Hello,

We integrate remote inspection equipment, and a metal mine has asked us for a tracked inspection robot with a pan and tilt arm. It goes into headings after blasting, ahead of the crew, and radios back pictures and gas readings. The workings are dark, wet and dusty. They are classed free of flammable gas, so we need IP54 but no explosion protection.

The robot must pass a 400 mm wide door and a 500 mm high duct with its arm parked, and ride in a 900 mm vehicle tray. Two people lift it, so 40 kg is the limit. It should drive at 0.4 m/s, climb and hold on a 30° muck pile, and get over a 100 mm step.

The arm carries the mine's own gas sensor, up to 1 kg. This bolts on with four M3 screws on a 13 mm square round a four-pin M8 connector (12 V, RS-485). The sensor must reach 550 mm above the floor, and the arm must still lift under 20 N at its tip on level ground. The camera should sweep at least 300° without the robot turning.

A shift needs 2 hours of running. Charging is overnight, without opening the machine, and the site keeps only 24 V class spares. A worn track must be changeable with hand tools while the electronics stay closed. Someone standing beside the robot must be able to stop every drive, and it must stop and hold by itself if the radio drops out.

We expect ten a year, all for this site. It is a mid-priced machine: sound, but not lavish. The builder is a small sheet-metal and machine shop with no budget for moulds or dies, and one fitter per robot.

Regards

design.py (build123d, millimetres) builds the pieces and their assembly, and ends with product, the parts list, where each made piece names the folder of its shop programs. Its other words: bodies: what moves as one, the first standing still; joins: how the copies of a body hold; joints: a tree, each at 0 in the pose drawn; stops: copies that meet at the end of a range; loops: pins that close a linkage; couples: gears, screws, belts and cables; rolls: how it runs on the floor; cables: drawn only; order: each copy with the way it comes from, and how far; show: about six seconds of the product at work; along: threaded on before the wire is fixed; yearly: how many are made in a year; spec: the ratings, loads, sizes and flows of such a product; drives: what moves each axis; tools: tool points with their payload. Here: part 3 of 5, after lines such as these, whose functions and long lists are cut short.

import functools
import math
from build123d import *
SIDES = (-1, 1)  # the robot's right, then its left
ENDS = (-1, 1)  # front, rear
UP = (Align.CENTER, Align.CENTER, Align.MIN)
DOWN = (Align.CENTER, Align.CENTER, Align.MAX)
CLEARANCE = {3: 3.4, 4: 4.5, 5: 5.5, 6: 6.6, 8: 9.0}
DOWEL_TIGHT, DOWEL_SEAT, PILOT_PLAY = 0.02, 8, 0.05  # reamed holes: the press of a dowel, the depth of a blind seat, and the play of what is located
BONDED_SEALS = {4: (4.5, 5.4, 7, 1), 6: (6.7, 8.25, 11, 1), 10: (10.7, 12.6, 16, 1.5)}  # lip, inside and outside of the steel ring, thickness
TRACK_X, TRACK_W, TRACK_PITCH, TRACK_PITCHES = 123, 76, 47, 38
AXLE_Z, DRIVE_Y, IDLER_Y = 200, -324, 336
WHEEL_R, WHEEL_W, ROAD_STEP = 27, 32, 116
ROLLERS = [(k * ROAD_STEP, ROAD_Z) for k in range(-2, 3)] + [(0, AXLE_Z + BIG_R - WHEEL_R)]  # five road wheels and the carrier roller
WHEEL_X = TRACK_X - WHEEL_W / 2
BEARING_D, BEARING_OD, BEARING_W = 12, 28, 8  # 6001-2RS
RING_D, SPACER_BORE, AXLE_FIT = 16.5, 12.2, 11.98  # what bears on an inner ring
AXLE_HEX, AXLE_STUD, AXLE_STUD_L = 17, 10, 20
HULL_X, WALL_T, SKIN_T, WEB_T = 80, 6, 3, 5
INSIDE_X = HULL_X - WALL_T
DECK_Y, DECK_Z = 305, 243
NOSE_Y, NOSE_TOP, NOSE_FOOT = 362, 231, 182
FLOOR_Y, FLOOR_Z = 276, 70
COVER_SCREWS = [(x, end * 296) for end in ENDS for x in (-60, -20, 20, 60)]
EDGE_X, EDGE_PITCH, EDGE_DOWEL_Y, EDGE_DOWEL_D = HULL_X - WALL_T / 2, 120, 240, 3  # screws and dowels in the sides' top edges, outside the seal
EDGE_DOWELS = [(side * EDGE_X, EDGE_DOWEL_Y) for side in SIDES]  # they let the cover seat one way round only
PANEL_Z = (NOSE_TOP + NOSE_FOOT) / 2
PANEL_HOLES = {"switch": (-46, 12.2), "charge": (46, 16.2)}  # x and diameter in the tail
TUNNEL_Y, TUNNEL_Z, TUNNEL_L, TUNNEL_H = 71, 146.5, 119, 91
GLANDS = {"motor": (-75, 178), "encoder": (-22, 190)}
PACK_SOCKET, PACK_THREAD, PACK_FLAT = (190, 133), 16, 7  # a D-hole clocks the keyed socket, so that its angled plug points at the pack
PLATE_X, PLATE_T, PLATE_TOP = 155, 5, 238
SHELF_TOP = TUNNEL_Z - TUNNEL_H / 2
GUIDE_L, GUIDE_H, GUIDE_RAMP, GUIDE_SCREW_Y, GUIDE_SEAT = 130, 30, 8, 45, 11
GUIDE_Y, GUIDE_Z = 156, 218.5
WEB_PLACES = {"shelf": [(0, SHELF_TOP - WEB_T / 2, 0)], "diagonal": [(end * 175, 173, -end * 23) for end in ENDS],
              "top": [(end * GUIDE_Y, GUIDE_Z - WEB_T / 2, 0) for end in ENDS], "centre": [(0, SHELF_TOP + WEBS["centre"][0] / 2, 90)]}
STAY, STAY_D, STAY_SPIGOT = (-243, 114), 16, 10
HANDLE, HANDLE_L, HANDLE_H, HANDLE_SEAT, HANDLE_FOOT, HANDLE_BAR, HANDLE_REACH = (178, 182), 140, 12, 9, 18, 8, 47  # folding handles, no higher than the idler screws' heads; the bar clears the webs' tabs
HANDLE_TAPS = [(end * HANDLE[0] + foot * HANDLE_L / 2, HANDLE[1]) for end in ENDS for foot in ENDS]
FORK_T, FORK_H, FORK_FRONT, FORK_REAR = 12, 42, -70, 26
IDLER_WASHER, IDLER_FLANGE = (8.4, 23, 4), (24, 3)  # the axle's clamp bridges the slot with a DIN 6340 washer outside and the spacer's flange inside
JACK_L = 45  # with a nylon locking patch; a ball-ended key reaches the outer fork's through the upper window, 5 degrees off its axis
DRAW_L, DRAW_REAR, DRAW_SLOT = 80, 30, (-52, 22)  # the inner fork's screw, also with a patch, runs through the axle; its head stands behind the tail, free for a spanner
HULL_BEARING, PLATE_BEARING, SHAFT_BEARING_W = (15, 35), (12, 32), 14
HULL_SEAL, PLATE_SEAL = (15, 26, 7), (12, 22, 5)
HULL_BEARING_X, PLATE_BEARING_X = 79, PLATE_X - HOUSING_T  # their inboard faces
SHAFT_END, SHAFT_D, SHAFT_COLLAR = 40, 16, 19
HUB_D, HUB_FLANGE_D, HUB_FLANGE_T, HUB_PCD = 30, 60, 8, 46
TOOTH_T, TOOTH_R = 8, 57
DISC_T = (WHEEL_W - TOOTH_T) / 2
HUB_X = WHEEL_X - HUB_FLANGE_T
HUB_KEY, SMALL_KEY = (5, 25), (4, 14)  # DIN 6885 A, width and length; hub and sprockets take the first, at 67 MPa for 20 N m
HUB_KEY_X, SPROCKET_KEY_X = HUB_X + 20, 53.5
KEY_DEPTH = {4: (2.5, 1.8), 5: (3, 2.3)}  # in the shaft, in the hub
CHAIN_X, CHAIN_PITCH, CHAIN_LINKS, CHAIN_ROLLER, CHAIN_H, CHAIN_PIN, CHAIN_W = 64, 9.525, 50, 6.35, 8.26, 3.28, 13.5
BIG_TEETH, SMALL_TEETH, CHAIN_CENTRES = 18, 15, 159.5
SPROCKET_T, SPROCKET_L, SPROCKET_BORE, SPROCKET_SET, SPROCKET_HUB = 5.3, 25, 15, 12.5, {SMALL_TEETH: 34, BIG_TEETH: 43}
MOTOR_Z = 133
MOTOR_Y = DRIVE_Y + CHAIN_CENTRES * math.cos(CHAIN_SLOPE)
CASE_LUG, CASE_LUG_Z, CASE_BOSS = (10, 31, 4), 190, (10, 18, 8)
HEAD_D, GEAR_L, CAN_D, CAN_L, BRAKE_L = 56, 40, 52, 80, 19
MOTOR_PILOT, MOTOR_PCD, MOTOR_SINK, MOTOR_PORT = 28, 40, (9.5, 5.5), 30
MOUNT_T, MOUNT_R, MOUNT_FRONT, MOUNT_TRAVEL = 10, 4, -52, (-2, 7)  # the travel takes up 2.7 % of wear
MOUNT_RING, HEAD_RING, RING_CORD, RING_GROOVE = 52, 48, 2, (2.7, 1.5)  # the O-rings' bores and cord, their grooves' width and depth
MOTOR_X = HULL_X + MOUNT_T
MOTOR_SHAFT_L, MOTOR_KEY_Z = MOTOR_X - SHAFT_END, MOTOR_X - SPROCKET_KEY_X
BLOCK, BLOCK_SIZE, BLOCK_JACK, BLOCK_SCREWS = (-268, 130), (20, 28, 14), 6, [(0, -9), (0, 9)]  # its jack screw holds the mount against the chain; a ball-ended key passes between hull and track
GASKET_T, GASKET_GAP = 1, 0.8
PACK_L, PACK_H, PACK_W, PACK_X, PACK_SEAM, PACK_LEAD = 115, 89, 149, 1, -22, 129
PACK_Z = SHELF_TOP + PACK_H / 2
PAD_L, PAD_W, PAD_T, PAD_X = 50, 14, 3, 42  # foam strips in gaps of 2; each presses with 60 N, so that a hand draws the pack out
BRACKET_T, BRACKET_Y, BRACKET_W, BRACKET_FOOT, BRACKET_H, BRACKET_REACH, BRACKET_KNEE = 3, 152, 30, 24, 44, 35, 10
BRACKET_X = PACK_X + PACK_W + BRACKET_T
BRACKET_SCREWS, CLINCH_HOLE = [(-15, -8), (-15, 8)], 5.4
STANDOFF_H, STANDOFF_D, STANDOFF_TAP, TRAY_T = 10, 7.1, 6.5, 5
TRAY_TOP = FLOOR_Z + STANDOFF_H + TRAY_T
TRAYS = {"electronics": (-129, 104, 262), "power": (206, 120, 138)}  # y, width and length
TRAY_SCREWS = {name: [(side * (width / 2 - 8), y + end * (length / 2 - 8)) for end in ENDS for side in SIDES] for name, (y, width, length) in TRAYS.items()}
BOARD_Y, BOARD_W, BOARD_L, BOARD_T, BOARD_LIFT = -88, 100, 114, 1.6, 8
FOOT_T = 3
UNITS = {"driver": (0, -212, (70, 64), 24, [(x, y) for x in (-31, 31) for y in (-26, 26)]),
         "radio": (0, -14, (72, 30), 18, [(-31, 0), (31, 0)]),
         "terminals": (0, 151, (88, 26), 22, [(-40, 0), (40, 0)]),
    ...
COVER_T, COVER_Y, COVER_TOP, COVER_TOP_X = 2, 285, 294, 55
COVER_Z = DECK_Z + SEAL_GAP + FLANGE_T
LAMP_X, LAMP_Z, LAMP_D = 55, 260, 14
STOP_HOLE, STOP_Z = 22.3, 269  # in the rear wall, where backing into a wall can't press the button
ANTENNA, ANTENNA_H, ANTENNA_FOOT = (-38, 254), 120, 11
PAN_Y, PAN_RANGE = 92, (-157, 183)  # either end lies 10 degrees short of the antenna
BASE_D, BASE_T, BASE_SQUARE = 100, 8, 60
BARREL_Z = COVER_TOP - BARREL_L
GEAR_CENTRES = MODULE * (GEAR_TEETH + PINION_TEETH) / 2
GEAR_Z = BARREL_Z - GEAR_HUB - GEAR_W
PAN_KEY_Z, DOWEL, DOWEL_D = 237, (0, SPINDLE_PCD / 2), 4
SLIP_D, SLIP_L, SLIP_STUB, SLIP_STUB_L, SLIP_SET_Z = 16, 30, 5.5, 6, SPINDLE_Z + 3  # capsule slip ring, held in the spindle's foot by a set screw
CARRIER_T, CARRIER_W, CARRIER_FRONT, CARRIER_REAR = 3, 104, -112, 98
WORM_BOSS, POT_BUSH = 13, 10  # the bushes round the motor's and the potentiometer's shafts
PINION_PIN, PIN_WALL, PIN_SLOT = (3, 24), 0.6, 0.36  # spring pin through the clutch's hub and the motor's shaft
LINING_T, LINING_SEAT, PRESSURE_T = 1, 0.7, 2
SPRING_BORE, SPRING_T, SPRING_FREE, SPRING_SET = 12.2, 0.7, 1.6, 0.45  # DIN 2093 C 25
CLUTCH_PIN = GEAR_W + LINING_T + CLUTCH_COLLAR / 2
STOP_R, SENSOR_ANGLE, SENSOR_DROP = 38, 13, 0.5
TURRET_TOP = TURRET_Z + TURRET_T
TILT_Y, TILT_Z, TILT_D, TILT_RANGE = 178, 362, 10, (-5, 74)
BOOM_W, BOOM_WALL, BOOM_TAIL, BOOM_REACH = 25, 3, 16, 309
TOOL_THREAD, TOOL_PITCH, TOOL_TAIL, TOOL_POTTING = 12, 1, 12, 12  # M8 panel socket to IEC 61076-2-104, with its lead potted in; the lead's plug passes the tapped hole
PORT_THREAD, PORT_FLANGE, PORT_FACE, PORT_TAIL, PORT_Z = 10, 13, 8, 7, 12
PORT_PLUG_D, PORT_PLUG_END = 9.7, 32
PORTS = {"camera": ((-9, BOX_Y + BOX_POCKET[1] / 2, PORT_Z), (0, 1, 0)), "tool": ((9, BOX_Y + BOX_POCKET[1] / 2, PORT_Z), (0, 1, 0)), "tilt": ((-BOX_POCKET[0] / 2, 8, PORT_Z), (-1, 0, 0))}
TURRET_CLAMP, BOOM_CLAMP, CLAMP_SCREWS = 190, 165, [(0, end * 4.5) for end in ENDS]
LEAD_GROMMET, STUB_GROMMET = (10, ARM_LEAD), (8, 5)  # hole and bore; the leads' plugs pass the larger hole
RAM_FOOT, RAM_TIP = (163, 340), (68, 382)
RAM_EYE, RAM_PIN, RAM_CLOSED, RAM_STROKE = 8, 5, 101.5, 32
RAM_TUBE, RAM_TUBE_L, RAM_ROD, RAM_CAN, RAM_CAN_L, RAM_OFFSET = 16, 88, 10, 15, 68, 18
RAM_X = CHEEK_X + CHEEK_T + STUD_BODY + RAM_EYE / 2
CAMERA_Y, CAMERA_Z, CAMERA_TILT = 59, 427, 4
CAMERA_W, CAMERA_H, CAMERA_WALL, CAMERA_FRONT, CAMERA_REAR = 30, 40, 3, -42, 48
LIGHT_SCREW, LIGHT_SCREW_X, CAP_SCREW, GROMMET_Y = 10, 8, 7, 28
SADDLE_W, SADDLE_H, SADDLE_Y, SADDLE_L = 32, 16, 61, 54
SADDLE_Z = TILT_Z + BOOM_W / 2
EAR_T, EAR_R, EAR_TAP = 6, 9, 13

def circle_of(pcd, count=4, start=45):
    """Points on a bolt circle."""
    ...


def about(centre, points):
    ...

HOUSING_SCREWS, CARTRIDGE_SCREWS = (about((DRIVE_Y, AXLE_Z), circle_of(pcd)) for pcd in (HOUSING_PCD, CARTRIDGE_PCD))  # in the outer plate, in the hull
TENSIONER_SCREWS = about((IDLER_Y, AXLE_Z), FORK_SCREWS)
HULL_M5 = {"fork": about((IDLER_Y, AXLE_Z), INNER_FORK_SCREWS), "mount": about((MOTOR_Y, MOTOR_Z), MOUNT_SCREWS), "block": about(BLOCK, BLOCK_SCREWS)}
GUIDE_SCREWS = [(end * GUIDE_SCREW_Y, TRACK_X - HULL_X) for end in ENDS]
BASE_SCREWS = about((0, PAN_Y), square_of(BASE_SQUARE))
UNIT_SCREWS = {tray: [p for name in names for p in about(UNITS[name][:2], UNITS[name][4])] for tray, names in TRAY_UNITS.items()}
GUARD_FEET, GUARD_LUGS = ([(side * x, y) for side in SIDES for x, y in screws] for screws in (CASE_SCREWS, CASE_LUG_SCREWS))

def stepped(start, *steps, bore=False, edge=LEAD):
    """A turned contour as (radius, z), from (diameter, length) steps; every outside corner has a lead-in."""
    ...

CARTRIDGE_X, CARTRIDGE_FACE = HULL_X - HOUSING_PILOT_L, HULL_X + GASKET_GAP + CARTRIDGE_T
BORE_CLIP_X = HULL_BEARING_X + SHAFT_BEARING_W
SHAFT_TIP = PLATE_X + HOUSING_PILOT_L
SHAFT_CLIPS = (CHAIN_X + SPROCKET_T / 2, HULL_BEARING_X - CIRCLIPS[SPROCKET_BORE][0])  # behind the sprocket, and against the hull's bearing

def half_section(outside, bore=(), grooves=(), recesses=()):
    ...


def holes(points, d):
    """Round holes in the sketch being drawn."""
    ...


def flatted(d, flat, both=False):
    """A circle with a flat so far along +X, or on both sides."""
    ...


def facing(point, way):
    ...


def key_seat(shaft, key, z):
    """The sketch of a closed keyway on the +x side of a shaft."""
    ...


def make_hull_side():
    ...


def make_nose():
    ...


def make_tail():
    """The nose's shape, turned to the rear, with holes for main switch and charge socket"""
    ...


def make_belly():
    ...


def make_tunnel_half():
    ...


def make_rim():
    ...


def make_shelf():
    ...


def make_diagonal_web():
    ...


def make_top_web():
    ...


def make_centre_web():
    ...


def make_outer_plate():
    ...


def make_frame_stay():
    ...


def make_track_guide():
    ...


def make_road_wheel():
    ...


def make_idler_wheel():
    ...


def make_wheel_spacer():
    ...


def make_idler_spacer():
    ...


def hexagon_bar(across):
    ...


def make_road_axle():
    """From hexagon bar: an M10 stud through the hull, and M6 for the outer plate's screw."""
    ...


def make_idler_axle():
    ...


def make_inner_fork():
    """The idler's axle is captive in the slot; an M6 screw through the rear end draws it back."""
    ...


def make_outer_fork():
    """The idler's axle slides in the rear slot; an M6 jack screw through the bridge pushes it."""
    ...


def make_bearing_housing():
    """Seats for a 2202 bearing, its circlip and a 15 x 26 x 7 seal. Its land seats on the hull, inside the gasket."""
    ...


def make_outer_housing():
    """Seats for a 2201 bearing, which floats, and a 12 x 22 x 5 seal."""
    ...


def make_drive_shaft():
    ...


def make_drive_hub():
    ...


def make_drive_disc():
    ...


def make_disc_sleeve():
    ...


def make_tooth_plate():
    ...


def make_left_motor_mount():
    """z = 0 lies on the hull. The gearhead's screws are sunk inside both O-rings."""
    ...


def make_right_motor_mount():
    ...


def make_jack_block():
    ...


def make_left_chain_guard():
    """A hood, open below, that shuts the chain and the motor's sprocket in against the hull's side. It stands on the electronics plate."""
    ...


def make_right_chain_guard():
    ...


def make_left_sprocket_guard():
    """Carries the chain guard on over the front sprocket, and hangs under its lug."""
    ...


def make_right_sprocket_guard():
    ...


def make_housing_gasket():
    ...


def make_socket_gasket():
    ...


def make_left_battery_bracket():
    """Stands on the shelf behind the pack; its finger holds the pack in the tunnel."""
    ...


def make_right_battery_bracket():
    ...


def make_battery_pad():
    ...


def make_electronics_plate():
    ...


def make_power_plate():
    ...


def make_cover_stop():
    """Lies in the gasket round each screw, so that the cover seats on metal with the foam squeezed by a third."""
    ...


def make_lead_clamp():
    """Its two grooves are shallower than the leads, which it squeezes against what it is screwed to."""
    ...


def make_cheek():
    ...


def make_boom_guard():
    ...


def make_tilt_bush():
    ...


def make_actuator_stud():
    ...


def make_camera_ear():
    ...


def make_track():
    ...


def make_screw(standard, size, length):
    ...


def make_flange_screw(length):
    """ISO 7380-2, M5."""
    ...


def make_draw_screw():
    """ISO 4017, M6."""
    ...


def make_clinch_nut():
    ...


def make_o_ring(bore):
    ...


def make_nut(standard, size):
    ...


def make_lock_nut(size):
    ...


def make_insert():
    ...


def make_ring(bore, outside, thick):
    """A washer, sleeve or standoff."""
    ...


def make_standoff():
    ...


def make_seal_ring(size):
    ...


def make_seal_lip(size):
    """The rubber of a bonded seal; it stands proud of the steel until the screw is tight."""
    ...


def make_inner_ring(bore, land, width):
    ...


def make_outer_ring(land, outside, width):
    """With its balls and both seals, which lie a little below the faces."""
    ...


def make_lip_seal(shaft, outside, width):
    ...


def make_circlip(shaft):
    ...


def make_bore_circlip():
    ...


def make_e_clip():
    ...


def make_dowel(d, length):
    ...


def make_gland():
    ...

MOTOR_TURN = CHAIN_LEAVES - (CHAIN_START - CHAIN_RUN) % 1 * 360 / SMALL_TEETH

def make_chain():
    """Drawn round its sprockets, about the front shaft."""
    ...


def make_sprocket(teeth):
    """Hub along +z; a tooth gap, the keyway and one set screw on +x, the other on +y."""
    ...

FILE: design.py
def make_gearhead():
    """Bevel head and planetary stage. The face lies on z = 0, the output points to -z, the motor to +x."""
    with BuildPart() as head:
        Cylinder(HEAD_D / 2, HEAD_D, align=UP)
        chamfer(head.edges().group_by(Axis.Z)[-1], 3)
        with Locations(facing((0, 0, HEAD_D / 2), (1, 0, 0))):
            Cylinder(CAN_D / 2 + 0.5, HEAD_D / 2 + GEAR_L, align=UP)
        Cylinder(MOTOR_PILOT / 2, 4, align=DOWN)
        Cylinder(SPROCKET_BORE / 2 + 0.05, 40, mode=Mode.SUBTRACT)
        with Locations(*circle_of(MOTOR_PCD)):
            Cylinder(5 / 2, 10, align=UP, mode=Mode.SUBTRACT)
    return head.part


def make_track_motor():
    """Can, brake and encoder under a sealed cap, along z; the lead leaves on +x."""
    with BuildPart() as motor:
        revolve(half_section(stepped(0, (CAN_D, 6), (CAN_D - 2, CAN_L - 6), (CAN_D, BRAKE_L))), Axis.Z)
        with Locations((CAN_D / 2, 0, CAN_L + BRAKE_L / 2)):
            Box(20, 14, BRAKE_L - 3)
    return motor.part


def make_motor_shaft():
    with BuildPart() as shaft:
        with Locations((0, 0, MOTOR_SHAFT_L)):
            Cylinder(SPROCKET_BORE / 2, MOTOR_SHAFT_L + 18, align=DOWN)
        chamfer(shaft.edges().group_by(Axis.Z)[-1], 0.4)
        extrude(key_seat(SPROCKET_BORE, HUB_KEY, MOTOR_KEY_Z), amount=5, mode=Mode.SUBTRACT)
    return shaft.part


def flatted_shaft(d, inside, out, flat):
    with BuildPart() as shaft:
        with Locations((0, 0, -inside)):
            Cylinder(d / 2, inside + out, align=UP)
        chamfer(shaft.edges().group_by(Axis.Z)[-1], 0.4)
        with Locations((d / 2 - 1, 0, out)):
            Box(d, d, flat, align=(Align.MIN, Align.CENTER, Align.MAX), mode=Mode.SUBTRACT)
    return shaft.part


def make_battery():
    with BuildPart() as pack:
        Box(PACK_L, PACK_H, PACK_W, align=UP)
        fillet(pack.edges(), 5)
        with Locations((PACK_SEAM, 0, PACK_W)):
            Box(2.5, PACK_H, 3, mode=Mode.SUBTRACT)  # the lid's seam
        with Locations(facing((PACK_L / 2, 0, PACK_LEAD), (1, 0, 0))):
            Cylinder(6, 5, align=UP)
    return pack.part


PACK_BUSH, PACK_TAIL, PACK_POLES, PACK_PLUG_X, PACK_PLUG_L = 12, 17, 3.5, 44, 24  # the socket's threaded bush, its tail and its poles' offset; the angled plug's outlet


def make_pack_socket():
    """Its flange lies on z = 0. The bush has a flat on +x, in line with the plug's key."""
    with BuildPart() as socket:
        extrude(flatted(PACK_THREAD, PACK_FLAT), amount=-PACK_BUSH)
        Cylinder(SOCKET_FLANGE / 2 + 1, 4, align=UP)
        Cylinder(PACK_THREAD / 2, 16, align=UP)
        with Locations(*[(side * PACK_POLES, 0) for side in SIDES]):
            Cylinder(2, PACK_TAIL, align=DOWN)
            with Locations((0, 0, 16)):
                Hole(1.5, 10)
    return socket.part


def make_pack_plug():
    """Drawn on its socket; the lead leaves toward -x."""
    with BuildPart() as plug:
        revolve(half_section(stepped(6, (21, 16), (18, PACK_PLUG_X - 14)), [(PACK_THREAD / 2, 6), (PACK_THREAD / 2, 16), (0, 16), (0, PACK_PLUG_X + 8)]), Axis.Z)
        with Locations(facing((0, 0, PACK_PLUG_X), (-1, 0, 0))):
            Cylinder(6.5, PACK_PLUG_L, align=UP)
    return plug.part


def make_unit(name):
    """An electric unit on its screw-down foot."""
    _, _, foot, high, screws = UNITS[name]
    across = abs(screws[0][0]) > 0
    size = (foot[0] - 18, foot[1]) if across else (foot[0], foot[1] - 16)
    with BuildPart() as unit:
        with BuildSketch():
            RectangleRounded(*foot, 3)
            holes(screws, CLEARANCE[3])
        extrude(amount=FOOT_T)
        with BuildSketch():
            RectangleRounded(*size, 2)
        extrude(amount=high)
        if name == "driver":
            with Locations((0, -8, high)):
                with GridLocations(6, 0, 9, 1):
                    Box(3.5, size[1] - 16, 12, align=DOWN, mode=Mode.SUBTRACT)  # fins
        with Locations(*[(x, y, high) for x, y in UNIT_TERMINALS[name]]):
            Cylinder(3.5, 3, align=UP)
    return unit.part


UNIT_TERMINALS = {"driver": [(11 * k, 25) for k in range(-2, 3)], "radio": [(-18, 0), (18, 0)], "terminals": [(x, 0) for x in range(-30, 31, 12)], "pack fuses": [(-14, -10), (0, -10), (14, -10), (-14, 10)],
                  "branch fuses": [(0, 6), (-8, -5), (8, -5)], "diode": [(-5, -3), (5, -3)], "fuse": [(0, -12), (0, 12)], "feed fuse": [(0, -9), (0, 9)], "contactor": [(x, y) for x in (-9, 9) for y in (-11, 11)], "shunt": [(0, -12), (0, 12)]}


def make_potentiometer():
    """The body stands on z = 0; its bush passes down through the plate."""
    with BuildPart() as pot:
        Cylinder(11, 19, align=UP)
        Cylinder(POT_BUSH / 2, 8.5, align=DOWN)
        Cylinder(3.05, 20, mode=Mode.SUBTRACT)
        with Locations((0, 12, 10)):
            with GridLocations(5, 0, 3, 1):
                Box(2, 6, 0.5)
    return pot.part


def make_proximity_switch():
    with BuildPart() as switch:
        Cylinder(2.5, 25, align=UP)
        with BuildSketch(Plane.XY.offset(SENSOR_DROP + CARRIER_T)):
            add(hexagon_bar(7))
        extrude(amount=2.5)
    return switch.part


def make_lead_socket():
    """Fitted from behind a wall, which begins at z = 0; its wires are potted in. The contacts are left out"""
    with BuildPart() as socket:
        Cylinder(PORT_THREAD / 2, PORT_FACE, align=UP)
        Cylinder(PORT_FLANGE / 2, 2, align=DOWN)
        Cylinder(4.5, PORT_TAIL, align=DOWN)
        with Locations((0, 0, 1)):
            Cylinder(8 / 2, 7, align=UP, mode=Mode.SUBTRACT)
            Cylinder(2.7, 6.5, align=UP)  # the insert
    return socket.part


def make_lead_plug():
    """Moulded onto its lead, and drawn in its socket. The pins are left out"""
    with BuildPart() as plug:
        revolve(half_section(stepped(PORT_FACE - 6.5, (8, 6.5), (PORT_PLUG_D, 7), (9, 11), (6.5, PORT_PLUG_END - PORT_FACE - 18))), Axis.Z)
        Cylinder(2.8, PORT_FACE, align=UP, mode=Mode.SUBTRACT)
    return plug.part


def make_slip_ring_body():
    with BuildPart() as body:
        Cylinder(SLIP_D / 2 - 0.05, SLIP_L, align=UP)
        Cylinder(SLIP_STUB / 2 + 0.05, SLIP_L / 2, align=UP, mode=Mode.SUBTRACT)
    return body.part


def make_slip_ring_stub():
    with BuildPart() as stub:
        with Locations((0, 0, -SLIP_STUB_L)):
            Cylinder(SLIP_STUB / 2, SLIP_STUB_L + SLIP_L / 2 - 0.1, align=UP)
    return stub.part


def make_tool_socket():
    """Its flange lies on z = 0; the tool's plug comes from +z."""
    with BuildPart() as socket:
        Cylinder(TOOL_THREAD / 2, TOOL_TAIL, align=DOWN)
        Cylinder(4.5, TOOL_TAIL + TOOL_POTTING, align=DOWN)
        Cylinder(7, 3, align=UP)
        chamfer(socket.edges().group_by(Axis.Z)[-1], 0.4)
        with Locations((0, 0, -4)):
            Cylinder(8 / 2, 7, align=UP, mode=Mode.SUBTRACT)
            Cylinder(2.7, 6.5, align=UP)  # the insert
        with PolarLocations(1.75, 4, 45):
            Cylinder(0.5, 7, mode=Mode.SUBTRACT)
    return socket.part


def make_actuator():
    """The rear eye lies on the x axis, the rod leaves along +z and the motor hangs on -y."""
    with BuildPart() as actuator:
        with BuildSketch(Plane.XY.offset(7)):
            with Locations((0, -RAM_OFFSET / 2)):
                SlotCenterToCenter(RAM_OFFSET, RAM_TUBE + 1, rotation=90)
        extrude(amount=16)
        Box(RAM_EYE, 11, 7, align=UP)
        with Locations((0, 0, 7)):
            Cylinder(RAM_TUBE / 2, RAM_TUBE_L - 7, align=UP)
            with Locations((0, -RAM_OFFSET)):
                Cylinder(RAM_CAN / 2, RAM_CAN_L - 7, align=UP)
        with Locations((0, 0, RAM_TUBE_L)):
            Cylinder(RAM_TUBE / 2 + 1, 6, align=DOWN)  # wiper cap
            Cylinder(RAM_ROD / 2 + 0.05, RAM_TUBE_L - 18, align=DOWN, mode=Mode.SUBTRACT)
        with Locations(Plane.YZ):
            Cylinder(5.5, RAM_EYE)
            Hole(RAM_PIN / 2)
    return actuator.part


def make_actuator_rod():
    """Its eye lies on the x axis."""
    with BuildPart() as rod:
        with Locations((0, 0, 6)):
            Cylinder(RAM_ROD / 2, RAM_CLOSED - 12, align=DOWN)
        chamfer(rod.edges().group_by(Axis.Z)[-1], 0.8)
        with Locations((-RAM_EYE, 0), (RAM_EYE, 0)):
            Box(RAM_EYE, RAM_ROD, 14, mode=Mode.SUBTRACT)
        with Locations(Plane.YZ):
            Hole(RAM_PIN / 2)
    return rod.part


def barrel(thread, length, head, high):
    """A round unit that passes through a panel: its head stands on z = 0."""
    with BuildPart() as unit:
        Cylinder(thread / 2, length, align=DOWN)
        Cylinder(head / 2, high, align=UP)
        chamfer(unit.edges().group_by(Axis.Z)[-1], 0.8)
        with Locations((0, 0, high)):
            Cylinder(0.33 * head, 2, mode=Mode.SUBTRACT)
    return unit.part


def make_camera_light():
    with BuildPart() as light:
        with BuildSketch():
            with Locations((0, -1)):
                RectangleRounded(CAMERA_W - 2, 30, 2)
        extrude(amount=-10)
        with Locations(*[facing((side * LIGHT_SCREW_X, 0, -10), (0, 0, -1)) for side in SIDES]):
            CounterBoreHole(CLEARANCE[3] / 2, 3.2, 3)
        with Locations((0, -16, -5)):
            Box(20, 1, 6, mode=Mode.SUBTRACT)  # window
    return light.part


def make_grommet(hole, bore):
    """A membrane closes its throat down to the bore."""
    lip, throat = hole / 2 + 2, hole / 2 - 1.5
    with BuildPart() as grommet:
        revolve(half_section([(lip, -1.8), (lip, 0), (hole / 2, 0), (hole / 2, CAMERA_WALL), (lip, CAMERA_WALL), (lip, CAMERA_WALL + 1.8)], [(throat, -1.8), (throat, CAMERA_WALL + 1.8)]), Axis.Z)
        add(make_ring(bore, hole, 0.8))
    return grommet.part


def make_lifting_handle():
    """Drawn folded, with its feet on z = 0; the bar swings out by 90 degrees, to a stop."""
    wide = HANDLE_L + HANDLE_BAR
    with BuildPart() as handle:
        with BuildSketch(Plane.XY.offset(HANDLE_H - HANDLE_BAR)):
            RectangleRounded(wide, 2 * HANDLE_REACH, HANDLE_BAR + 4)
            RectangleRounded(wide - 2 * HANDLE_BAR, 2 * (HANDLE_REACH - HANDLE_BAR), 4, mode=Mode.SUBTRACT)
            Rectangle(2 * wide, 2 * HANDLE_REACH, align=(Align.CENTER, Align.MAX), mode=Mode.INTERSECT)
        extrude(amount=HANDLE_BAR)
        chamfer(handle.faces().filter_by(Axis.Z).edges(), 2)
        with Locations(*[(end * HANDLE_L / 2, 0, 0) for end in ENDS]):
            Box(HANDLE_FOOT, HANDLE_FOOT, HANDLE_H, align=UP)
        with Locations(*[(end * HANDLE_L / 2, 0, HANDLE_H) for end in ENDS]):
            CounterBoreHole(CLEARANCE[5] / 2, 5, HANDLE_H - HANDLE_SEAT)
    return handle.part


def make_antenna_base():
    with BuildPart() as base:
        revolve(half_section([(3, -9), (3, 0), (ANTENNA_FOOT / 2, 0), (ANTENNA_FOOT / 2, 4), (4.5, 4), (4.5, 15), (3, 17)]), Axis.Z)
    return base.part


def make_antenna_whip():
    with BuildPart() as whip:
        with Locations((0, 0, 17)):
            Cone(2.2, 1.5, ANTENNA_H - 17, align=UP)
        fillet(whip.edges().group_by(Axis.Z)[-1], 1)
    return whip.part


def make_main_switch():
    with BuildPart() as switch:
        Box(30, 18, 26, align=DOWN)
        Cylinder(6, 11, align=UP)
    return switch.part


def make_switch_boot():
    """The sealing boot over the lever, with the panel nut moulded in."""
    with BuildPart() as boot:
        extrude(hexagon_bar(17), amount=9)
        with Locations((0, 0, 9)):
            Cone(6, 3.5, 17, align=UP)
        Cylinder(6, 8.5, align=UP, mode=Mode.SUBTRACT)
    return boot.part


# Catalogue units: pan motor, hub key, charge socket and stop button

WORM_BOX_L = 58  # gearbox length
WORM_BOX_W = 40  # gearbox width
WORM_BOX_H = 33  # gearbox height
WORM_END = 18  # from the shaft to the gearbox's far end
WORM_MOTOR = 31.5  # motor diameter
WORM_MOTOR_L = 52  # motor length
WORM_SHAFT = 8  # output shaft's diameter
WORM_OUT = 15  # shaft beyond the mounting face
WORM_FLAT = 7  # shaft across its flat
WORM_FLAT_L = 12  # length of the flat
WORM_BACK = 0  # shaft beyond the other side (0 = one shaft end)
WORM_BOSS_H = 1  # height of that bush
WORM_HX = 48  # fixing holes, along the gearbox
WORM_HY = 30  # fixing holes, across
WORM_SCREW = 4  # fixing thread, metric coarse
WORM_DEEP = 6  # depth of the thread


def make_worm_gearbox():
    mid = WORM_END - WORM_BOX_L / 2
    with BuildPart() as gearbox:
        with Locations((mid, 0, -WORM_BOX_H / 2)):
            Box(WORM_BOX_L, WORM_BOX_W, WORM_BOX_H)
        fillet(gearbox.edges().filter_by(Axis.Z), 3)
        with BuildSketch(Plane.XY.offset(-2)):
            with Locations((mid, 0)):
                RectangleRounded(WORM_BOX_L, WORM_BOX_W, 3)
                RectangleRounded(WORM_BOX_L - 0.8, WORM_BOX_W - 0.8, 2.6, mode=Mode.SUBTRACT)
        extrude(amount=-0.4, mode=Mode.SUBTRACT)  # the joint under the cover plate
        with Locations((0, 0, WORM_BOSS_H / 2)):
            Cylinder(WORM_BOSS / 2, WORM_BOSS_H)
        with Locations((0, 0, -WORM_BOX_H / 2)):
            Cylinder(WORM_SHAFT / 2 + 0.05, 2 * WORM_BOX_H, mode=Mode.SUBTRACT)
        with Locations(*[(mid + x * WORM_HX / 2, y * WORM_HY / 2, -WORM_DEEP / 2) for x in (-1, 1) for y in (-1, 1)]):
            Cylinder(WORM_SCREW / 2, WORM_DEEP, mode=Mode.SUBTRACT)
    return gearbox.part


def make_worm_motor():
    back = WORM_END - WORM_BOX_L - WORM_MOTOR_L
    with BuildPart() as motor:
        with Locations(Location((back + WORM_MOTOR_L / 2, 0, -WORM_BOX_H / 2), (0, 90, 0))):
            Cylinder(WORM_MOTOR / 2, WORM_MOTOR_L)
        fillet(motor.faces().sort_by(Axis.X)[0].edges(), 1.5)
        with Locations(Location((back - 1.2, 0, -WORM_BOX_H / 2), (0, 90, 0))):
            Cylinder(WORM_MOTOR * 0.2, 2.4)  # the rear bearing
    return motor.part


def make_worm_tags():
    back = WORM_END - WORM_BOX_L - WORM_MOTOR_L
    with BuildPart() as tags:
        with Locations((back - 4, WORM_MOTOR * 0.33, -WORM_BOX_H / 2), (back - 4, -WORM_MOTOR * 0.33, -WORM_BOX_H / 2)):
            Box(8, 0.5, 2.8)
            Cylinder(0.6, 3, rotation=(90, 0, 0), mode=Mode.SUBTRACT)
    return tags.part

def make_worm_shaft():
    with BuildPart() as shaft:
        with Locations((0, 0, (WORM_OUT - WORM_BOX_H - WORM_BACK) / 2)):
            Cylinder(WORM_SHAFT / 2, WORM_OUT + WORM_BOX_H + WORM_BACK)
        chamfer(shaft.edges().filter_by(GeomType.CIRCLE), 0.4)
        with Locations((WORM_FLAT, 0, WORM_OUT - WORM_FLAT_L / 2)):
            Box(WORM_SHAFT, WORM_SHAFT, WORM_FLAT_L, mode=Mode.SUBTRACT)
        with Locations(facing((0, 0, BARREL_Z - GEAR_Z - CLUTCH_PIN), (1, 0, 0))):
            Hole(PINION_PIN[0] / 2)  # drilled with the clutch's hub
    return shaft.part


KEY_B = 5  # width
KEY_H = 5  # height
KEY_L = 25  # length over the round ends
KEY_CHAMFER = 0.3  # chamfer of the long edges


def make_hub_key():
    with BuildPart() as key:
        with BuildSketch():
            SlotOverall(KEY_L, KEY_B)
        extrude(amount=KEY_H)
        chamfer(key.faces().sort_by(Axis.Z)[0].edges() + key.faces().sort_by(Axis.Z)[-1].edges(), KEY_CHAMFER)
    return key.part


SOCKET_RING = 2  # pins on the circle
SOCKET_MID = 0  # pins in the middle, 0 or 1
SOCKET_PC = 7.6  # pins' circle
SOCKET_PIND = 2  # pin diameter
SOCKET_THREAD = 16  # thread, pitch 1 mm
SOCKET_FRONT = 11.5  # from the panel's back to the front end
SOCKET_FLANGE = 19  # flange diameter
SOCKET_FT = 2.5  # flange thickness
SOCKET_REAR = 16  # diameter behind the flange
SOCKET_BACK = 7.5  # from the panel's back to the insert's end
SOCKET_CUP = 4.5  # length of the solder cups
SOCKET_L = 23.5  # length overall
SOCKET_INSIDE = 13.2  # bore for the plug
SOCKET_NUT = 18  # nut across flats
SOCKET_NUTT = 2  # nut thickness


def make_socket_shell():
    with BuildPart() as shell:
        with BuildSketch(Plane.XY.offset(-SOCKET_BACK)):
            Circle(SOCKET_REAR / 2)
        extrude(amount=SOCKET_BACK)
        with BuildSketch(Plane.XY.offset(-SOCKET_FT)):
            Circle(SOCKET_FLANGE / 2)
        extrude(amount=SOCKET_FT)
        with BuildSketch():
            Circle(SOCKET_THREAD / 2)
        extrude(amount=SOCKET_FRONT)
        chamfer(shell.faces().sort_by(Axis.Z)[-1].edges(), 0.4)
        Cylinder(SOCKET_INSIDE / 2, 3 * SOCKET_L, mode=Mode.SUBTRACT)
        with Locations((0, SOCKET_INSIDE / 2, 0)):  # the slot for the plug's key
            Box(2.2, 1.2, SOCKET_FRONT + 1, align=(Align.CENTER, Align.CENTER, Align.MIN), mode=Mode.SUBTRACT)
    return shell.part


def make_socket_insert():
    with BuildPart() as insert:
        with Locations((0, 0, -SOCKET_BACK)):
            Cylinder(SOCKET_INSIDE / 2 - 0.03, SOCKET_BACK + 1, align=(Align.CENTER, Align.CENTER, Align.MIN))
        with PolarLocations(SOCKET_PC / 2, SOCKET_RING, start_angle=90 + 180 / SOCKET_RING):
            Cylinder(SOCKET_PIND / 2 + 0.03, 3 * SOCKET_L, mode=Mode.SUBTRACT)
        if SOCKET_MID:
            Cylinder(SOCKET_PIND / 2 + 0.03, 3 * SOCKET_L, mode=Mode.SUBTRACT)
    return insert.part


def make_socket_pins():
    with BuildPart() as pins:
        with BuildSketch(Plane.XY.offset(-SOCKET_BACK - SOCKET_CUP)) as ends:
            with PolarLocations(SOCKET_PC / 2, SOCKET_RING, start_angle=90 + 180 / SOCKET_RING):
                Circle(SOCKET_PIND / 2)
            if SOCKET_MID:
                Circle(SOCKET_PIND / 2)
        extrude(amount=SOCKET_L - 2)
        chamfer(pins.faces().group_by(Axis.Z)[-1].edges(), 0.2 * SOCKET_PIND)
        with BuildSketch(Plane.XY.offset(-SOCKET_BACK - SOCKET_CUP)):  # hollow ends for the solder
            with PolarLocations(SOCKET_PC / 2, SOCKET_RING, start_angle=90 + 180 / SOCKET_RING):
                Circle(0.32 * SOCKET_PIND)
            if SOCKET_MID:
                Circle(0.32 * SOCKET_PIND)
        extrude(amount=SOCKET_CUP - 0.5, mode=Mode.SUBTRACT)
    return pins.part


def make_socket_nut():
    with BuildPart() as nut:
        with BuildSketch(Plane.XY.offset(2)):
            RegularPolygon(SOCKET_NUT / 2, 6, major_radius=False)
            Circle(SOCKET_THREAD / 2 + 0.04, mode=Mode.SUBTRACT)
        extrude(amount=SOCKET_NUTT)
    return nut.part


ESTOP_D = 22  # threaded body in the hole
ESTOP_COLLAR = 29.5  # collar diameter
ESTOP_COLLAR_H = 11  # collar height
ESTOP_HEAD = 30  # mushroom head diameter
ESTOP_HEAD_H = 19  # head height
ESTOP_RISE = 39  # head's top above the panel, without a key
ESTOP_TRAVEL = 5  # travel to the latch
ESTOP_KEY_D = 0  # lock barrel in the head, 0 for twist release
ESTOP_PANEL = 2  # panel thickness that it is drawn for
ESTOP_MAX_PANEL = 5  # thickest panel
ESTOP_NUT = 29  # fixing ring diameter
ESTOP_NUT_H = 6  # fixing ring height
ESTOP_DEEP = 47  # depth behind the panel's front, without solder tabs
ESTOP_BLOCK_W = 10  # width of one contact block
ESTOP_BLOCK_L = 38  # length of the contact blocks
ESTOP_BLOCKS = 1  # contact blocks side by side
ESTOP_SCREW = 5.5  # head of a terminal screw, turned from behind (0: solder tabs)
ESTOP_TERM_W = 0  # solder tab's width (0: screw terminals)
ESTOP_TERM_T = 0  # solder tab's thickness
ESTOP_TERM_L = 0  # solder tab's length


def make_estop_body():
    with BuildPart() as body:
        Cylinder(ESTOP_COLLAR / 2, ESTOP_COLLAR_H, align=(Align.CENTER, Align.CENTER, Align.MIN))
        fillet(body.edges().group_by(Axis.Z)[-1], 1.2)
        Cylinder(ESTOP_D / 2, ESTOP_MAX_PANEL + ESTOP_NUT_H + 2, rotation=(180, 0, 0), align=(Align.CENTER, Align.CENTER, Align.MIN))
        with Locations((0, 0, ESTOP_COLLAR_H)):
            Cylinder(0.41 * ESTOP_D + 0.15, 2 * ESTOP_TRAVEL + 2, mode=Mode.SUBTRACT)  # the head's stem slides here
    return body.part


def make_estop_head():
    with BuildPart() as head:
        with Locations((0, 0, ESTOP_RISE - ESTOP_HEAD_H / 2)):
            Cylinder(ESTOP_HEAD / 2, ESTOP_HEAD_H)
        fillet(head.edges().group_by(Axis.Z)[-1], 0.5 * ESTOP_HEAD_H)
        fillet(head.edges().group_by(Axis.Z)[0], 1.5)
        with Locations((0, 0, ESTOP_COLLAR_H - 0.8)):
            Cylinder(0.41 * ESTOP_D, ESTOP_RISE - ESTOP_COLLAR_H - 2, align=(Align.CENTER, Align.CENTER, Align.MIN))
        if ESTOP_KEY_D:
            with Locations((0, 0, ESTOP_RISE - 1)):
                Cylinder(ESTOP_KEY_D / 2, 5, align=(Align.CENTER, Align.CENTER, Align.MIN))
            with Locations((0, 0, ESTOP_RISE + 4)):
                Box(2, 0.55 * ESTOP_KEY_D, 6, mode=Mode.SUBTRACT)  # keyway
        else:
            with BuildSketch(Plane.XY.offset(ESTOP_RISE)):  # arrows that show the way to turn
                for a in (0, 120, 240):
                    SlotArc(CenterArc((0, 0), 0.19 * ESTOP_HEAD, a, 60), 0.035 * ESTOP_HEAD)
                    with Locations(Location((0.19 * ESTOP_HEAD * math.cos(math.radians(a)), 0.19 * ESTOP_HEAD * math.sin(math.radians(a)), 0), (0, 0, a + 30))):
                        RegularPolygon(0.07 * ESTOP_HEAD, 3)
            extrude(amount=-0.7, mode=Mode.SUBTRACT)
    return head.part


def make_estop_nut():
    with BuildPart() as nut:
        with Locations((0, 0, -ESTOP_PANEL - ESTOP_NUT_H / 2)):
            Cylinder(ESTOP_NUT / 2, ESTOP_NUT_H)
            with PolarLocations(ESTOP_NUT / 2, 12):
                Cylinder(0.05 * ESTOP_NUT, ESTOP_NUT_H, mode=Mode.SUBTRACT)
            Cylinder(ESTOP_D / 2, ESTOP_NUT_H, mode=Mode.SUBTRACT)
    return nut.part


def make_estop_contacts():
    top = -ESTOP_MAX_PANEL - ESTOP_NUT_H - 2
    with BuildPart() as contacts:
        with Locations((0, 0, top - 3)):
            Box(ESTOP_COLLAR, ESTOP_COLLAR, 6)  # coupling on the body's end
        fillet(contacts.edges().filter_by(Axis.Z), 2)
        with Locations((0, 0, (top - 6 - ESTOP_DEEP) / 2)):
            with GridLocations(ESTOP_BLOCK_W, 0, ESTOP_BLOCKS, 1):
                Box(ESTOP_BLOCK_W - 0.3, ESTOP_BLOCK_L, ESTOP_DEEP + top - 6)
        if ESTOP_SCREW:
            with GridLocations(ESTOP_BLOCK_W, ESTOP_BLOCK_L, ESTOP_BLOCKS, 2):
                with Locations((0, 0, 8 - ESTOP_DEEP)):
                    Box(4.5, 12, 4.5, mode=Mode.SUBTRACT)  # the wire goes in at the block's end
            with GridLocations(ESTOP_BLOCK_W, ESTOP_BLOCK_L - 10, ESTOP_BLOCKS, 2):
                with Locations((0, 0, -ESTOP_DEEP)):
                    Cylinder(ESTOP_SCREW / 2 + 0.5, 6, mode=Mode.SUBTRACT)
                with Locations((0, 0, 2.2 - ESTOP_DEEP)):
                    Cylinder(ESTOP_SCREW / 2, 2.4)  # terminal screw, sunk
                with Locations((0, 0, 1 - ESTOP_DEEP)):
                    Box(ESTOP_SCREW, 1, 1.6, mode=Mode.SUBTRACT)
        else:
            with Locations((0, 0, -ESTOP_DEEP - ESTOP_TERM_L / 2)):
                with GridLocations(ESTOP_BLOCK_W, ESTOP_BLOCK_L - 1.6 * ESTOP_TERM_W, ESTOP_BLOCKS, 2):
                    Box(ESTOP_TERM_W, ESTOP_TERM_T, ESTOP_TERM_L)
    return contacts.part


# Places

def flat(side, x, thick, y=0, z=0):
    """A plate whose inner face lies x from the middle."""
    return Plane(origin=(x if side > 0 else -x - thick, y, z), x_dir=(0, 1, 0), z_dir=(1, 0, 0)).location


def outward(side, x, y, z, turn=0, way=1):
    return Plane(origin=(side * x, y, z), x_dir=Vector(0, 1, 0).rotate(Axis.X, turn), z_dir=(way * side, 0, 0)).location


def inward(side, x, y, z, turn=0):
    return outward(side, x, y, z, turn, -1)


def hanging(x, y, z):
    return Pos(x, y, z) * Rot(180, 0, 0)


def lengthwise(end, x, y, z):
    """Z toward that end, Y up."""
    return Plane(origin=(x, y, z), x_dir=(-end, 0, 0), z_dir=(0, end, 0)).location


def web_places(name):
    places = []
    for side in SIDES:
        for y, z, slope in WEB_PLACES[name]:
            along = Vector(0, 1, 0).rotate(Axis.X, slope)
            places.append(Plane(origin=(side * HULL_X, y, z), x_dir=along * -side, z_dir=along.rotate(Axis.X, 90)).offset(-WEB_T / 2).location)
    return places


def in_keyway(shaft, key, z):
    return Plane(origin=(shaft / 2 - KEY_DEPTH[key[0]][0], 0, z), x_dir=(0, 0, 1), z_dir=(1, 0, 0)).location


def set_screw(z, tip, length):
    return facing((tip + length, 0, z), (1, 0, 0))


OUTER_X = PLATE_X + PLATE_T
FRONT_AXLE, REAR_AXLE, MOTOR_AXIS = (DRIVE_Y, AXLE_Z), (IDLER_Y, AXLE_Z), (MOTOR_Y, MOTOR_Z)
WHEELS = ROLLERS + [REAR_AXLE]
FORK_X = (HULL_X, PLATE_X - FORK_T)
SHAFTS = [outward(s, 0, *FRONT_AXLE) for s in SIDES]
BIG_SPROCKETS, SMALL_SPROCKETS = ([inward(s, CHAIN_X, *at, turn) for s in SIDES] for at, turn in ((FRONT_AXLE, 0), (MOTOR_AXIS, MOTOR_TURN)))
SET_SCREWS = [set_screw(SPROCKET_SET, SPROCKET_BORE / 2 - KEY_DEPTH[HUB_KEY[0]][0] + HUB_KEY[0], 6), Rot(0, 0, 90) * set_screw(SPROCKET_SET, SPROCKET_BORE / 2, 6)]  # on the key, and on the shaft
WHEEL_BEARINGS = [outward(s, x, *at) for s in SIDES for at in WHEELS for x in (WHEEL_X, WHEEL_X + WHEEL_W - BEARING_W)]
MOTOR_BODY = (MOTOR_X + HEAD_D / 2, MOTOR_Y + HEAD_D / 2 + GEAR_L, MOTOR_Z)
BOARD_Z = TRAY_TOP + BOARD_LIFT
PINION_Y, SENSOR_Y = PAN_Y - GEAR_CENTRES, PAN_Y + GEAR_CENTRES
RAM = Plane(origin=(-RAM_X, *RAM_FOOT), x_dir=(1, 0, 0), z_dir=Vector(0, *RAM_TIP) - Vector(0, *RAM_FOOT))
CAMERA = Pos(0, CAMERA_Y, CAMERA_Z) * Rot(-CAMERA_TILT, 0, 0)
EAR_X = SADDLE_W / 2 + EAR_T
TIP_Y = TILT_Y - BOOM_REACH
PANEL = {name: lengthwise(1, x, NOSE_Y, PANEL_Z) for name, (x, _) in PANEL_HOLES.items()}
BEHIND = Pos(0, 0, -SKIN_T)
STOP_PANEL = lengthwise(1, 0, COVER_Y, STOP_Z) * Rot(0, 0, 90)
STOP_BUTTON_AT, SOCKET_AT = STOP_PANEL * Pos(0, 0, GASKET_GAP), PANEL["charge"] * BEHIND * Pos(0, 0, -GASKET_GAP)
DISC_X = (WHEEL_X, WHEEL_X + DISC_T + TOOTH_T)
SEALED = {4: [Pos(x, y, COVER_Z) for x, y in COVER_SCREWS], 6: [Pos(x, y, COVER_TOP + BASE_T) for x, y in BASE_SCREWS], 10: [inward(s, INSIDE_X, *ROLLERS[-1]) for s in SIDES]}
ON_SEAL = {size: Pos(0, 0, seal[3]) for size, seal in BONDED_SEALS.items()}
PAN_DRIVE = hanging(0, PINION_Y, BARREL_Z) * Rot(0, 0, -90)
PADS = [place for s in SIDES for place in [Pos(s * PAD_X, TUNNEL_Y, PACK_Z + PACK_H / 2)] + [lengthwise(end, s * PAD_X, TUNNEL_Y + end * PACK_L / 2, PACK_Z) for end in ENDS]]
RING_Z = RING_GROOVE[1] - RING_CORD / 2  # an O-ring's middle, below its face
PACK_FLANGE_X = HULL_X + GASKET_GAP
PRESSURE_Z = GEAR_Z - LINING_T - PRESSURE_T
CLUTCH_NUT_Z = PRESSURE_Z - SPRING_FREE + SPRING_SET
ON_TURRET = Pos(0, PAN_Y, TURRET_TOP)
PORT = {name: ON_TURRET * Plane(origin=at, x_dir=(0, 0, 1), z_dir=way).location for name, (at, way) in PORTS.items()}
CLAMPS = [Pos(0, TURRET_CLAMP, TURRET_TOP), Pos(0, BOOM_CLAMP, SADDLE_Z)]

if __name__ == "__main__":
    hull_side, outer_plate, tunnel_half, track, chain = make_hull_side(), make_outer_plate(), make_tunnel_half(), make_track(), make_chain()
    shelf, diagonal_web, top_web, centre_web, guide = make_shelf(), make_diagonal_web(), make_top_web(), make_centre_web(), make_track_guide()
    road_wheel, idler_wheel, road_axle, idler_axle = make_road_wheel(), make_idler_wheel(), make_road_axle(), make_idler_axle()
    wheel_spacer, idler_spacer, stay, housing = make_wheel_spacer(), make_idler_spacer(), make_frame_stay(), make_bearing_housing()
    inner_fork, outer_fork, pad, key, grommet = make_inner_fork(), make_outer_fork(), make_battery_pad(), make_hub_key(), make_grommet(*LEAD_GROMMET)
    shaft, hub, disc, tooth_plate = make_drive_shaft(), make_drive_hub(), make_drive_disc(), make_tooth_plate()
    big_sprocket, small_sprocket = make_sprocket(BIG_TEETH), make_sprocket(SMALL_TEETH)
    standoff, disc_sleeve, cover_stop = make_standoff(), make_disc_sleeve(), make_cover_stop()
    gearhead, motor, motor_shaft = make_gearhead(), make_track_motor(), make_motor_shaft()
    block, battery, gland, lamp, proximity = make_jack_block(), make_battery(), make_gland(), barrel(10, 18, LAMP_D, 6), make_proximity_switch()
    cheek, guard, bush, stud, e_clip, ear = make_cheek(), make_boom_guard(), make_tilt_bush(), make_actuator_stud(), make_e_clip(), make_camera_ear()
    inner_ring, outer_ring = make_inner_ring(BEARING_D, 17.1, BEARING_W), make_outer_ring(17.1, BEARING_OD, BEARING_W)
    cap, button = functools.partial(make_screw, "ISO4762"), functools.partial(make_screw, "ISO7380")
    locknut, washer = functools.partial(make_nut, "ISO10511"), make_ring(5.3, 10, 1)
    outer_housing, jack, clinch_nut, dowel = make_outer_housing(), make_screw("ISO4026", 6, JACK_L), make_clinch_nut(), make_dowel(DOWEL_D, 10)
    socket_gasket, insert, lead_socket, lead_plug, lead_clamp = make_socket_gasket(), make_insert(), make_lead_socket(), make_lead_plug(), make_lead_clamp()

    assembly = Compound(children=[
        *[flat(s, INSIDE_X, WALL_T) * hull_side for s in SIDES],  # Hull side
        Pos(0, 0, 0) * make_belly(),  # Belly-1
        Pos(0, 0, 0) * make_nose(),  # Nose-1
        Rot(0, 0, 180) * make_tail(),  # Tail-1
        Pos(0, 0, DECK_Z - WALL_T) * make_rim(),  # Rim-1
        *[Pos(0, TUNNEL_Y, TUNNEL_Z) * Rot(turn, 0, 0) * tunnel_half for turn in (0, 180)],  # Tunnel half
        *[place * shelf for place in web_places("shelf")],  # Shelf
        *[place * diagonal_web for place in web_places("diagonal")],  # Diagonal web
        *[place * top_web for place in web_places("top")],  # Top web
        *[place * centre_web for place in web_places("centre")],  # Centre web
        *[Pos(x, y, FLOOR_Z) * standoff for name in TRAYS for x, y in TRAY_SCREWS[name]],  # Standoff
        *[outward(s, HULL_X, *at) * gland for s in SIDES for at in GLANDS.values()],  # Cable gland
        *[Pos(x, y, DECK_Z - DOWEL_SEAT + 2) * make_dowel(EDGE_DOWEL_D, 12) for x, y in EDGE_DOWELS],  # Cover dowel

        *[flat(s, PLATE_X, PLATE_T) * outer_plate for s in SIDES],  # Outer plate
        *[outward(s, HULL_X, *STAY) * stay for s in SIDES],  # Frame stay
        *[outward(s, OUTER_X, *STAY) * button(8, 20) for s in SIDES],  # Stay screw
        *[outward(s, OUTER_X, end * HANDLE[0], HANDLE[1], 90 - 90 * s) * make_lifting_handle() for s in SIDES for end in ENDS],  # Lifting handle
        *[outward(s, OUTER_X + HANDLE_SEAT, *at) * button(5, 16) for s in SIDES for at in HANDLE_TAPS],  # Handle screw
        *[Pos(s * TRACK_X, end * GUIDE_Y, GUIDE_Z) * Rot(0, 0, 90) * guide for s in SIDES for end in ENDS],  # Track guide
        *[Pos(s * TRACK_X, end * GUIDE_Y + y, GUIDE_Z + GUIDE_SEAT) * cap(5, 16) for s in SIDES for end in ENDS for y, _ in GUIDE_SCREWS],  # Guide screw
        *[flat(1, s * TRACK_X, 0) * track for s in SIDES],  # Track

        *[outward(s, HULL_X, *at) * road_axle for s in SIDES for at in ROLLERS],  # Road axle
        *[place * make_seal_ring(AXLE_STUD) for place in SEALED[AXLE_STUD]],  # Axle seal ring
        *[place * make_seal_lip(AXLE_STUD) for place in SEALED[AXLE_STUD]],  # Axle seal lip
        *[place * locknut(AXLE_STUD) for s, sealed in zip(SIDES, SEALED[AXLE_STUD]) for place in [inward(s, INSIDE_X, *at) for at in ROLLERS[:-1]] + [sealed * ON_SEAL[AXLE_STUD]]],  # Axle nut
        *[outward(s, OUTER_X, *at) * button(6, 16) for s in SIDES for at in ROLLERS],  # Axle screw
        *[outward(s, WHEEL_X, *at) * road_wheel for s in SIDES for at in ROLLERS],  # Road wheel
        *[outward(s, WHEEL_X, *REAR_AXLE) * idler_wheel for s in SIDES],  # Idler wheel
        *[place * outer_ring for place in WHEEL_BEARINGS],  # Bearing outer ring
        *[place * inner_ring for place in WHEEL_BEARINGS],  # Bearing inner ring
        *[outward(s, WHEEL_X + BEARING_W, *at) * wheel_spacer for s in SIDES for at in WHEELS],  # Wheel spacer
        *[outward(s, WHEEL_X + WHEEL_W, *at) * wheel_spacer for s in SIDES for at in ROLLERS],  # Wheel spacer
        *[outward(s, WHEEL_X + WHEEL_W, *REAR_AXLE) * idler_spacer for s in SIDES],  # Idler spacer
        *[outward(s, HULL_X, *REAR_AXLE) * idler_axle for s in SIDES],  # Idler axle
        *[flat(s, FORK_X[0], FORK_T, *REAR_AXLE) * inner_fork for s in SIDES],  # Inner fork
        *[flat(s, FORK_X[1], FORK_T, *REAR_AXLE) * outer_fork for s in SIDES],  # Outer fork
        *[lengthwise(-1, s * (FORK_X[1] + FORK_T / 2), IDLER_Y - AXLE_FIT / 2 - JACK_L, AXLE_Z) * jack for s in SIDES],  # Jack screw
        *[lengthwise(1, s * (FORK_X[0] + FORK_T / 2), IDLER_Y + DRAW_REAR, AXLE_Z) * make_draw_screw() for s in SIDES],  # Draw screw
        *[outward(s, HULL_X + FORK_T, *at) * cap(5, 20) for s in SIDES for at in HULL_M5["fork"]],  # Inner fork screw
        *[outward(s, OUTER_X, *at) * button(5, 16) for s in SIDES for at in TENSIONER_SCREWS],  # Outer fork screw
        *[outward(s, OUTER_X, *REAR_AXLE) * make_ring(*IDLER_WASHER) for s in SIDES],  # Idler washer
        *[outward(s, OUTER_X + IDLER_WASHER[2], *REAR_AXLE) * cap(8, 16) for s in SIDES],  # Idler screw

        *[place * housing for place in SHAFTS],  # Bearing housing
        *[outward(s, CARTRIDGE_X, *FRONT_AXLE) * make_lip_seal(*HULL_SEAL) for s in SIDES],  # Shaft seal
        *[outward(s, HULL_BEARING_X, *FRONT_AXLE) * make_outer_ring(20, HULL_BEARING[1], SHAFT_BEARING_W) for s in SIDES],  # Hull bearing outer ring
        *[outward(s, HULL_BEARING_X, *FRONT_AXLE) * make_inner_ring(HULL_BEARING[0], 20, SHAFT_BEARING_W) for s in SIDES],  # Hull bearing inner ring
        *[outward(s, BORE_CLIP_X, *FRONT_AXLE) * make_bore_circlip() for s in SIDES],  # Bore circlip
        *[outward(s, HULL_X, *FRONT_AXLE) * make_housing_gasket() for s in SIDES],  # Housing gasket
        *[outward(s, CARTRIDGE_FACE, *at) * cap(4, 12) for s in SIDES for at in CARTRIDGE_SCREWS],  # Inner housing screw
        *[place * outer_housing for place in SHAFTS],  # Outer housing
        *[inward(s, SHAFT_TIP, *FRONT_AXLE) * make_lip_seal(*PLATE_SEAL) for s in SIDES],  # Outer seal
        *[outward(s, PLATE_BEARING_X, *FRONT_AXLE) * make_outer_ring(17.1, PLATE_BEARING[1], SHAFT_BEARING_W) for s in SIDES],  # Plate bearing outer ring
        *[outward(s, PLATE_BEARING_X, *FRONT_AXLE) * make_inner_ring(PLATE_BEARING[0], 17.1, SHAFT_BEARING_W) for s in SIDES],  # Plate bearing inner ring
        *[outward(s, OUTER_X, *at) * button(4, 12) for s in SIDES for at in HOUSING_SCREWS],  # Outer housing screw
        *[place * shaft for place in SHAFTS],  # Drive shaft
        *[outward(s, x, *FRONT_AXLE) * make_circlip(SPROCKET_BORE) for s in SIDES for x in SHAFT_CLIPS],  # Shaft circlip
        *[place * in_keyway(SHAFT_D, HUB_KEY, HUB_KEY_X) * key for place in SHAFTS],  # Hub key
        *[outward(s, HUB_X, *FRONT_AXLE) * hub for s in SIDES],  # Drive hub
        *[outward(s, x, *FRONT_AXLE) * disc for s in SIDES for x in DISC_X],  # Drive disc
        *[outward(s, x, *at) * disc_sleeve for s in SIDES for x in DISC_X for at in about(FRONT_AXLE, circle_of(HUB_PCD))],  # Disc sleeve
        *[flat(s, WHEEL_X + DISC_T, TOOTH_T, *FRONT_AXLE) * tooth_plate for s in SIDES],  # Tooth plate
        *[outward(s, WHEEL_X + WHEEL_W, *at) * make_flange_screw(40) for s in SIDES for at in about(FRONT_AXLE, circle_of(HUB_PCD))],  # Hub screw
        *[outward(s, WHEEL_X + WHEEL_W, *FRONT_AXLE) * make_circlip(SHAFT_D) for s in SIDES],  # Hub circlip
        *[place * in_keyway(SPROCKET_BORE, HUB_KEY, SPROCKET_KEY_X) * key for place in SHAFTS],  # Sprocket key
        *[inward(s, MOTOR_X, *MOTOR_AXIS, MOTOR_TURN) * in_keyway(SPROCKET_BORE, HUB_KEY, MOTOR_KEY_Z) * key for s in SIDES],  # Sprocket key
        *[place * big_sprocket for place in BIG_SPROCKETS],  # Large sprocket
        *[place * small_sprocket for place in SMALL_SPROCKETS],  # Small sprocket
        *[place * seat * make_screw("ISO4026", 5, 6) for place in BIG_SPROCKETS + SMALL_SPROCKETS for seat in SET_SCREWS],  # Key set screw
        *[flat(1, s * CHAIN_X, 0, *FRONT_AXLE) * chain for s in SIDES],  # Chain
        Pos(0, 0, 0) * make_right_chain_guard(),  # Right chain guard-1
        Pos(0, 0, 0) * make_left_chain_guard(),  # Left chain guard-1
        *[Pos(x, y, TRAY_TOP + FOOT_T) * cap(3, 8) for x, y in GUARD_FEET],  # Chain guard screw
        Pos(0, 0, 0) * make_right_sprocket_guard(),  # Right sprocket guard-1
        Pos(0, 0, 0) * make_left_sprocket_guard(),  # Left sprocket guard-1
        *[Pos(x, y, CASE_LUG_Z) * insert for x, y in GUARD_LUGS],  # Guard insert
        *[Pos(x, y, CASE_LUG_Z + CASE_LUG[2]) * cap(3, 8) for x, y in GUARD_LUGS],  # Chain guard screw
        *[outward(s, MOTOR_X, *MOTOR_AXIS) * gearhead for s in SIDES],  # Track gearhead
        *[Plane(origin=(s * MOTOR_BODY[0], *MOTOR_BODY[1:]), x_dir=(0, 0, 1), z_dir=(0, 1, 0)).location * motor for s in SIDES],  # Track motor
        *[inward(s, MOTOR_X, *MOTOR_AXIS, MOTOR_TURN) * motor_shaft for s in SIDES],  # Track motor shaft
        flat(-1, HULL_X, MOUNT_T, *MOTOR_AXIS) * make_right_motor_mount(),  # Right motor mount-1
        flat(1, HULL_X, MOUNT_T, *MOTOR_AXIS) * make_left_motor_mount(),  # Left motor mount-1
        *[outward(s, HULL_X + RING_Z, *MOTOR_AXIS) * make_o_ring(MOUNT_RING) for s in SIDES],  # Mount ring
        *[outward(s, MOTOR_X - RING_Z, *MOTOR_AXIS) * make_o_ring(HEAD_RING) for s in SIDES],  # Gearhead ring
        *[inward(s, HULL_X + MOTOR_SINK[1], *at) * cap(5, 12) for s in SIDES for at in about(MOTOR_AXIS, circle_of(MOTOR_PCD))],  # Motor screw
        *[outward(s, MOTOR_X, *at) * make_flange_screw(16) for s in SIDES for at in HULL_M5["mount"]],  # Mount screw
        *[outward(s, HULL_X, *BLOCK) * block for s in SIDES],  # Jack block
        *[outward(s, HULL_X + BLOCK_SIZE[2], *at) * cap(5, 20) for s in SIDES for at in HULL_M5["block"]],  # Block screw
        *[lengthwise(-1, s * (HULL_X + BLOCK_JACK), MOTOR_Y + MOUNT_FRONT - JACK_L, BLOCK[1]) * jack for s in SIDES],  # Jack screw

        *[outward(s, PACK_X, TUNNEL_Y, PACK_Z) * battery for s in SIDES],  # Battery
        *[place * pad for place in [flat(1, -PACK_X, PAD_T, TUNNEL_Y, PACK_Z)] + PADS],  # Battery pad
        Pos(-BRACKET_X, BRACKET_Y, SHELF_TOP) * make_right_battery_bracket(),  # Right battery bracket-1
        Pos(BRACKET_X, BRACKET_Y, SHELF_TOP) * make_left_battery_bracket(),  # Left battery bracket-1
        *[hanging(s * (BRACKET_X + x), BRACKET_Y + y, SHELF_TOP - WEB_T) * cap(4, 12) for s in SIDES for x, y in BRACKET_SCREWS],  # Bracket screw
        *[Pos(s * (BRACKET_X + x), BRACKET_Y + y, SHELF_TOP + BRACKET_T) * clinch_nut for s in SIDES for x, y in BRACKET_SCREWS],  # Bracket nut
        *[outward(s, PACK_FLANGE_X, *PACK_SOCKET) * make_pack_socket() for s in SIDES],  # Battery socket
        *[inward(s, INSIDE_X, *PACK_SOCKET) * make_lock_nut(PACK_THREAD) for s in SIDES],  # Battery socket nut
        *[outward(s, PACK_FLANGE_X, *PACK_SOCKET) * make_pack_plug() for s in SIDES],  # Battery plug

        Pos(0, 0, TRAY_TOP - TRAY_T) * make_electronics_plate(),  # Electronics plate-1
        Pos(0, 0, TRAY_TOP - TRAY_T) * make_power_plate(),  # Power plate-1
        *[Pos(x, y, TRAY_TOP) * cap(4, 10) for name in TRAYS for x, y in TRAY_SCREWS[name]],  # Plate screw
        Pos(*UNITS["driver"][:2], TRAY_TOP) * make_unit("driver"),  # Track driver-1
        Pos(*UNITS["radio"][:2], TRAY_TOP) * make_unit("radio"),  # Radio-1
        Pos(*UNITS["terminals"][:2], TRAY_TOP) * make_unit("terminals"),  # Terminal block-1
        Pos(*UNITS["pack fuses"][:2], TRAY_TOP) * make_unit("pack fuses"),  # Fuse block-1
        Pos(*UNITS["branch fuses"][:2], TRAY_TOP) * make_unit("branch fuses"),  # Branch fuse block-1
        Pos(*UNITS["diode"][:2], TRAY_TOP) * make_unit("diode"),  # Charge diode-1
        Pos(*UNITS["fuse"][:2], TRAY_TOP) * make_unit("fuse"),  # Main fuse-1
        Pos(*UNITS["feed fuse"][:2], TRAY_TOP) * make_unit("feed fuse"),  # Feed fuse-1
        Pos(*UNITS["contactor"][:2], TRAY_TOP) * make_unit("contactor"),  # Contactor-1
        Pos(*UNITS["shunt"][:2], TRAY_TOP) * make_unit("shunt"),  # Shunt regulator-1
        *[Pos(x, y, TRAY_TOP + FOOT_T) * cap(3, 8) for name in TRAYS for x, y in UNIT_SCREWS[name]],  # Unit screw
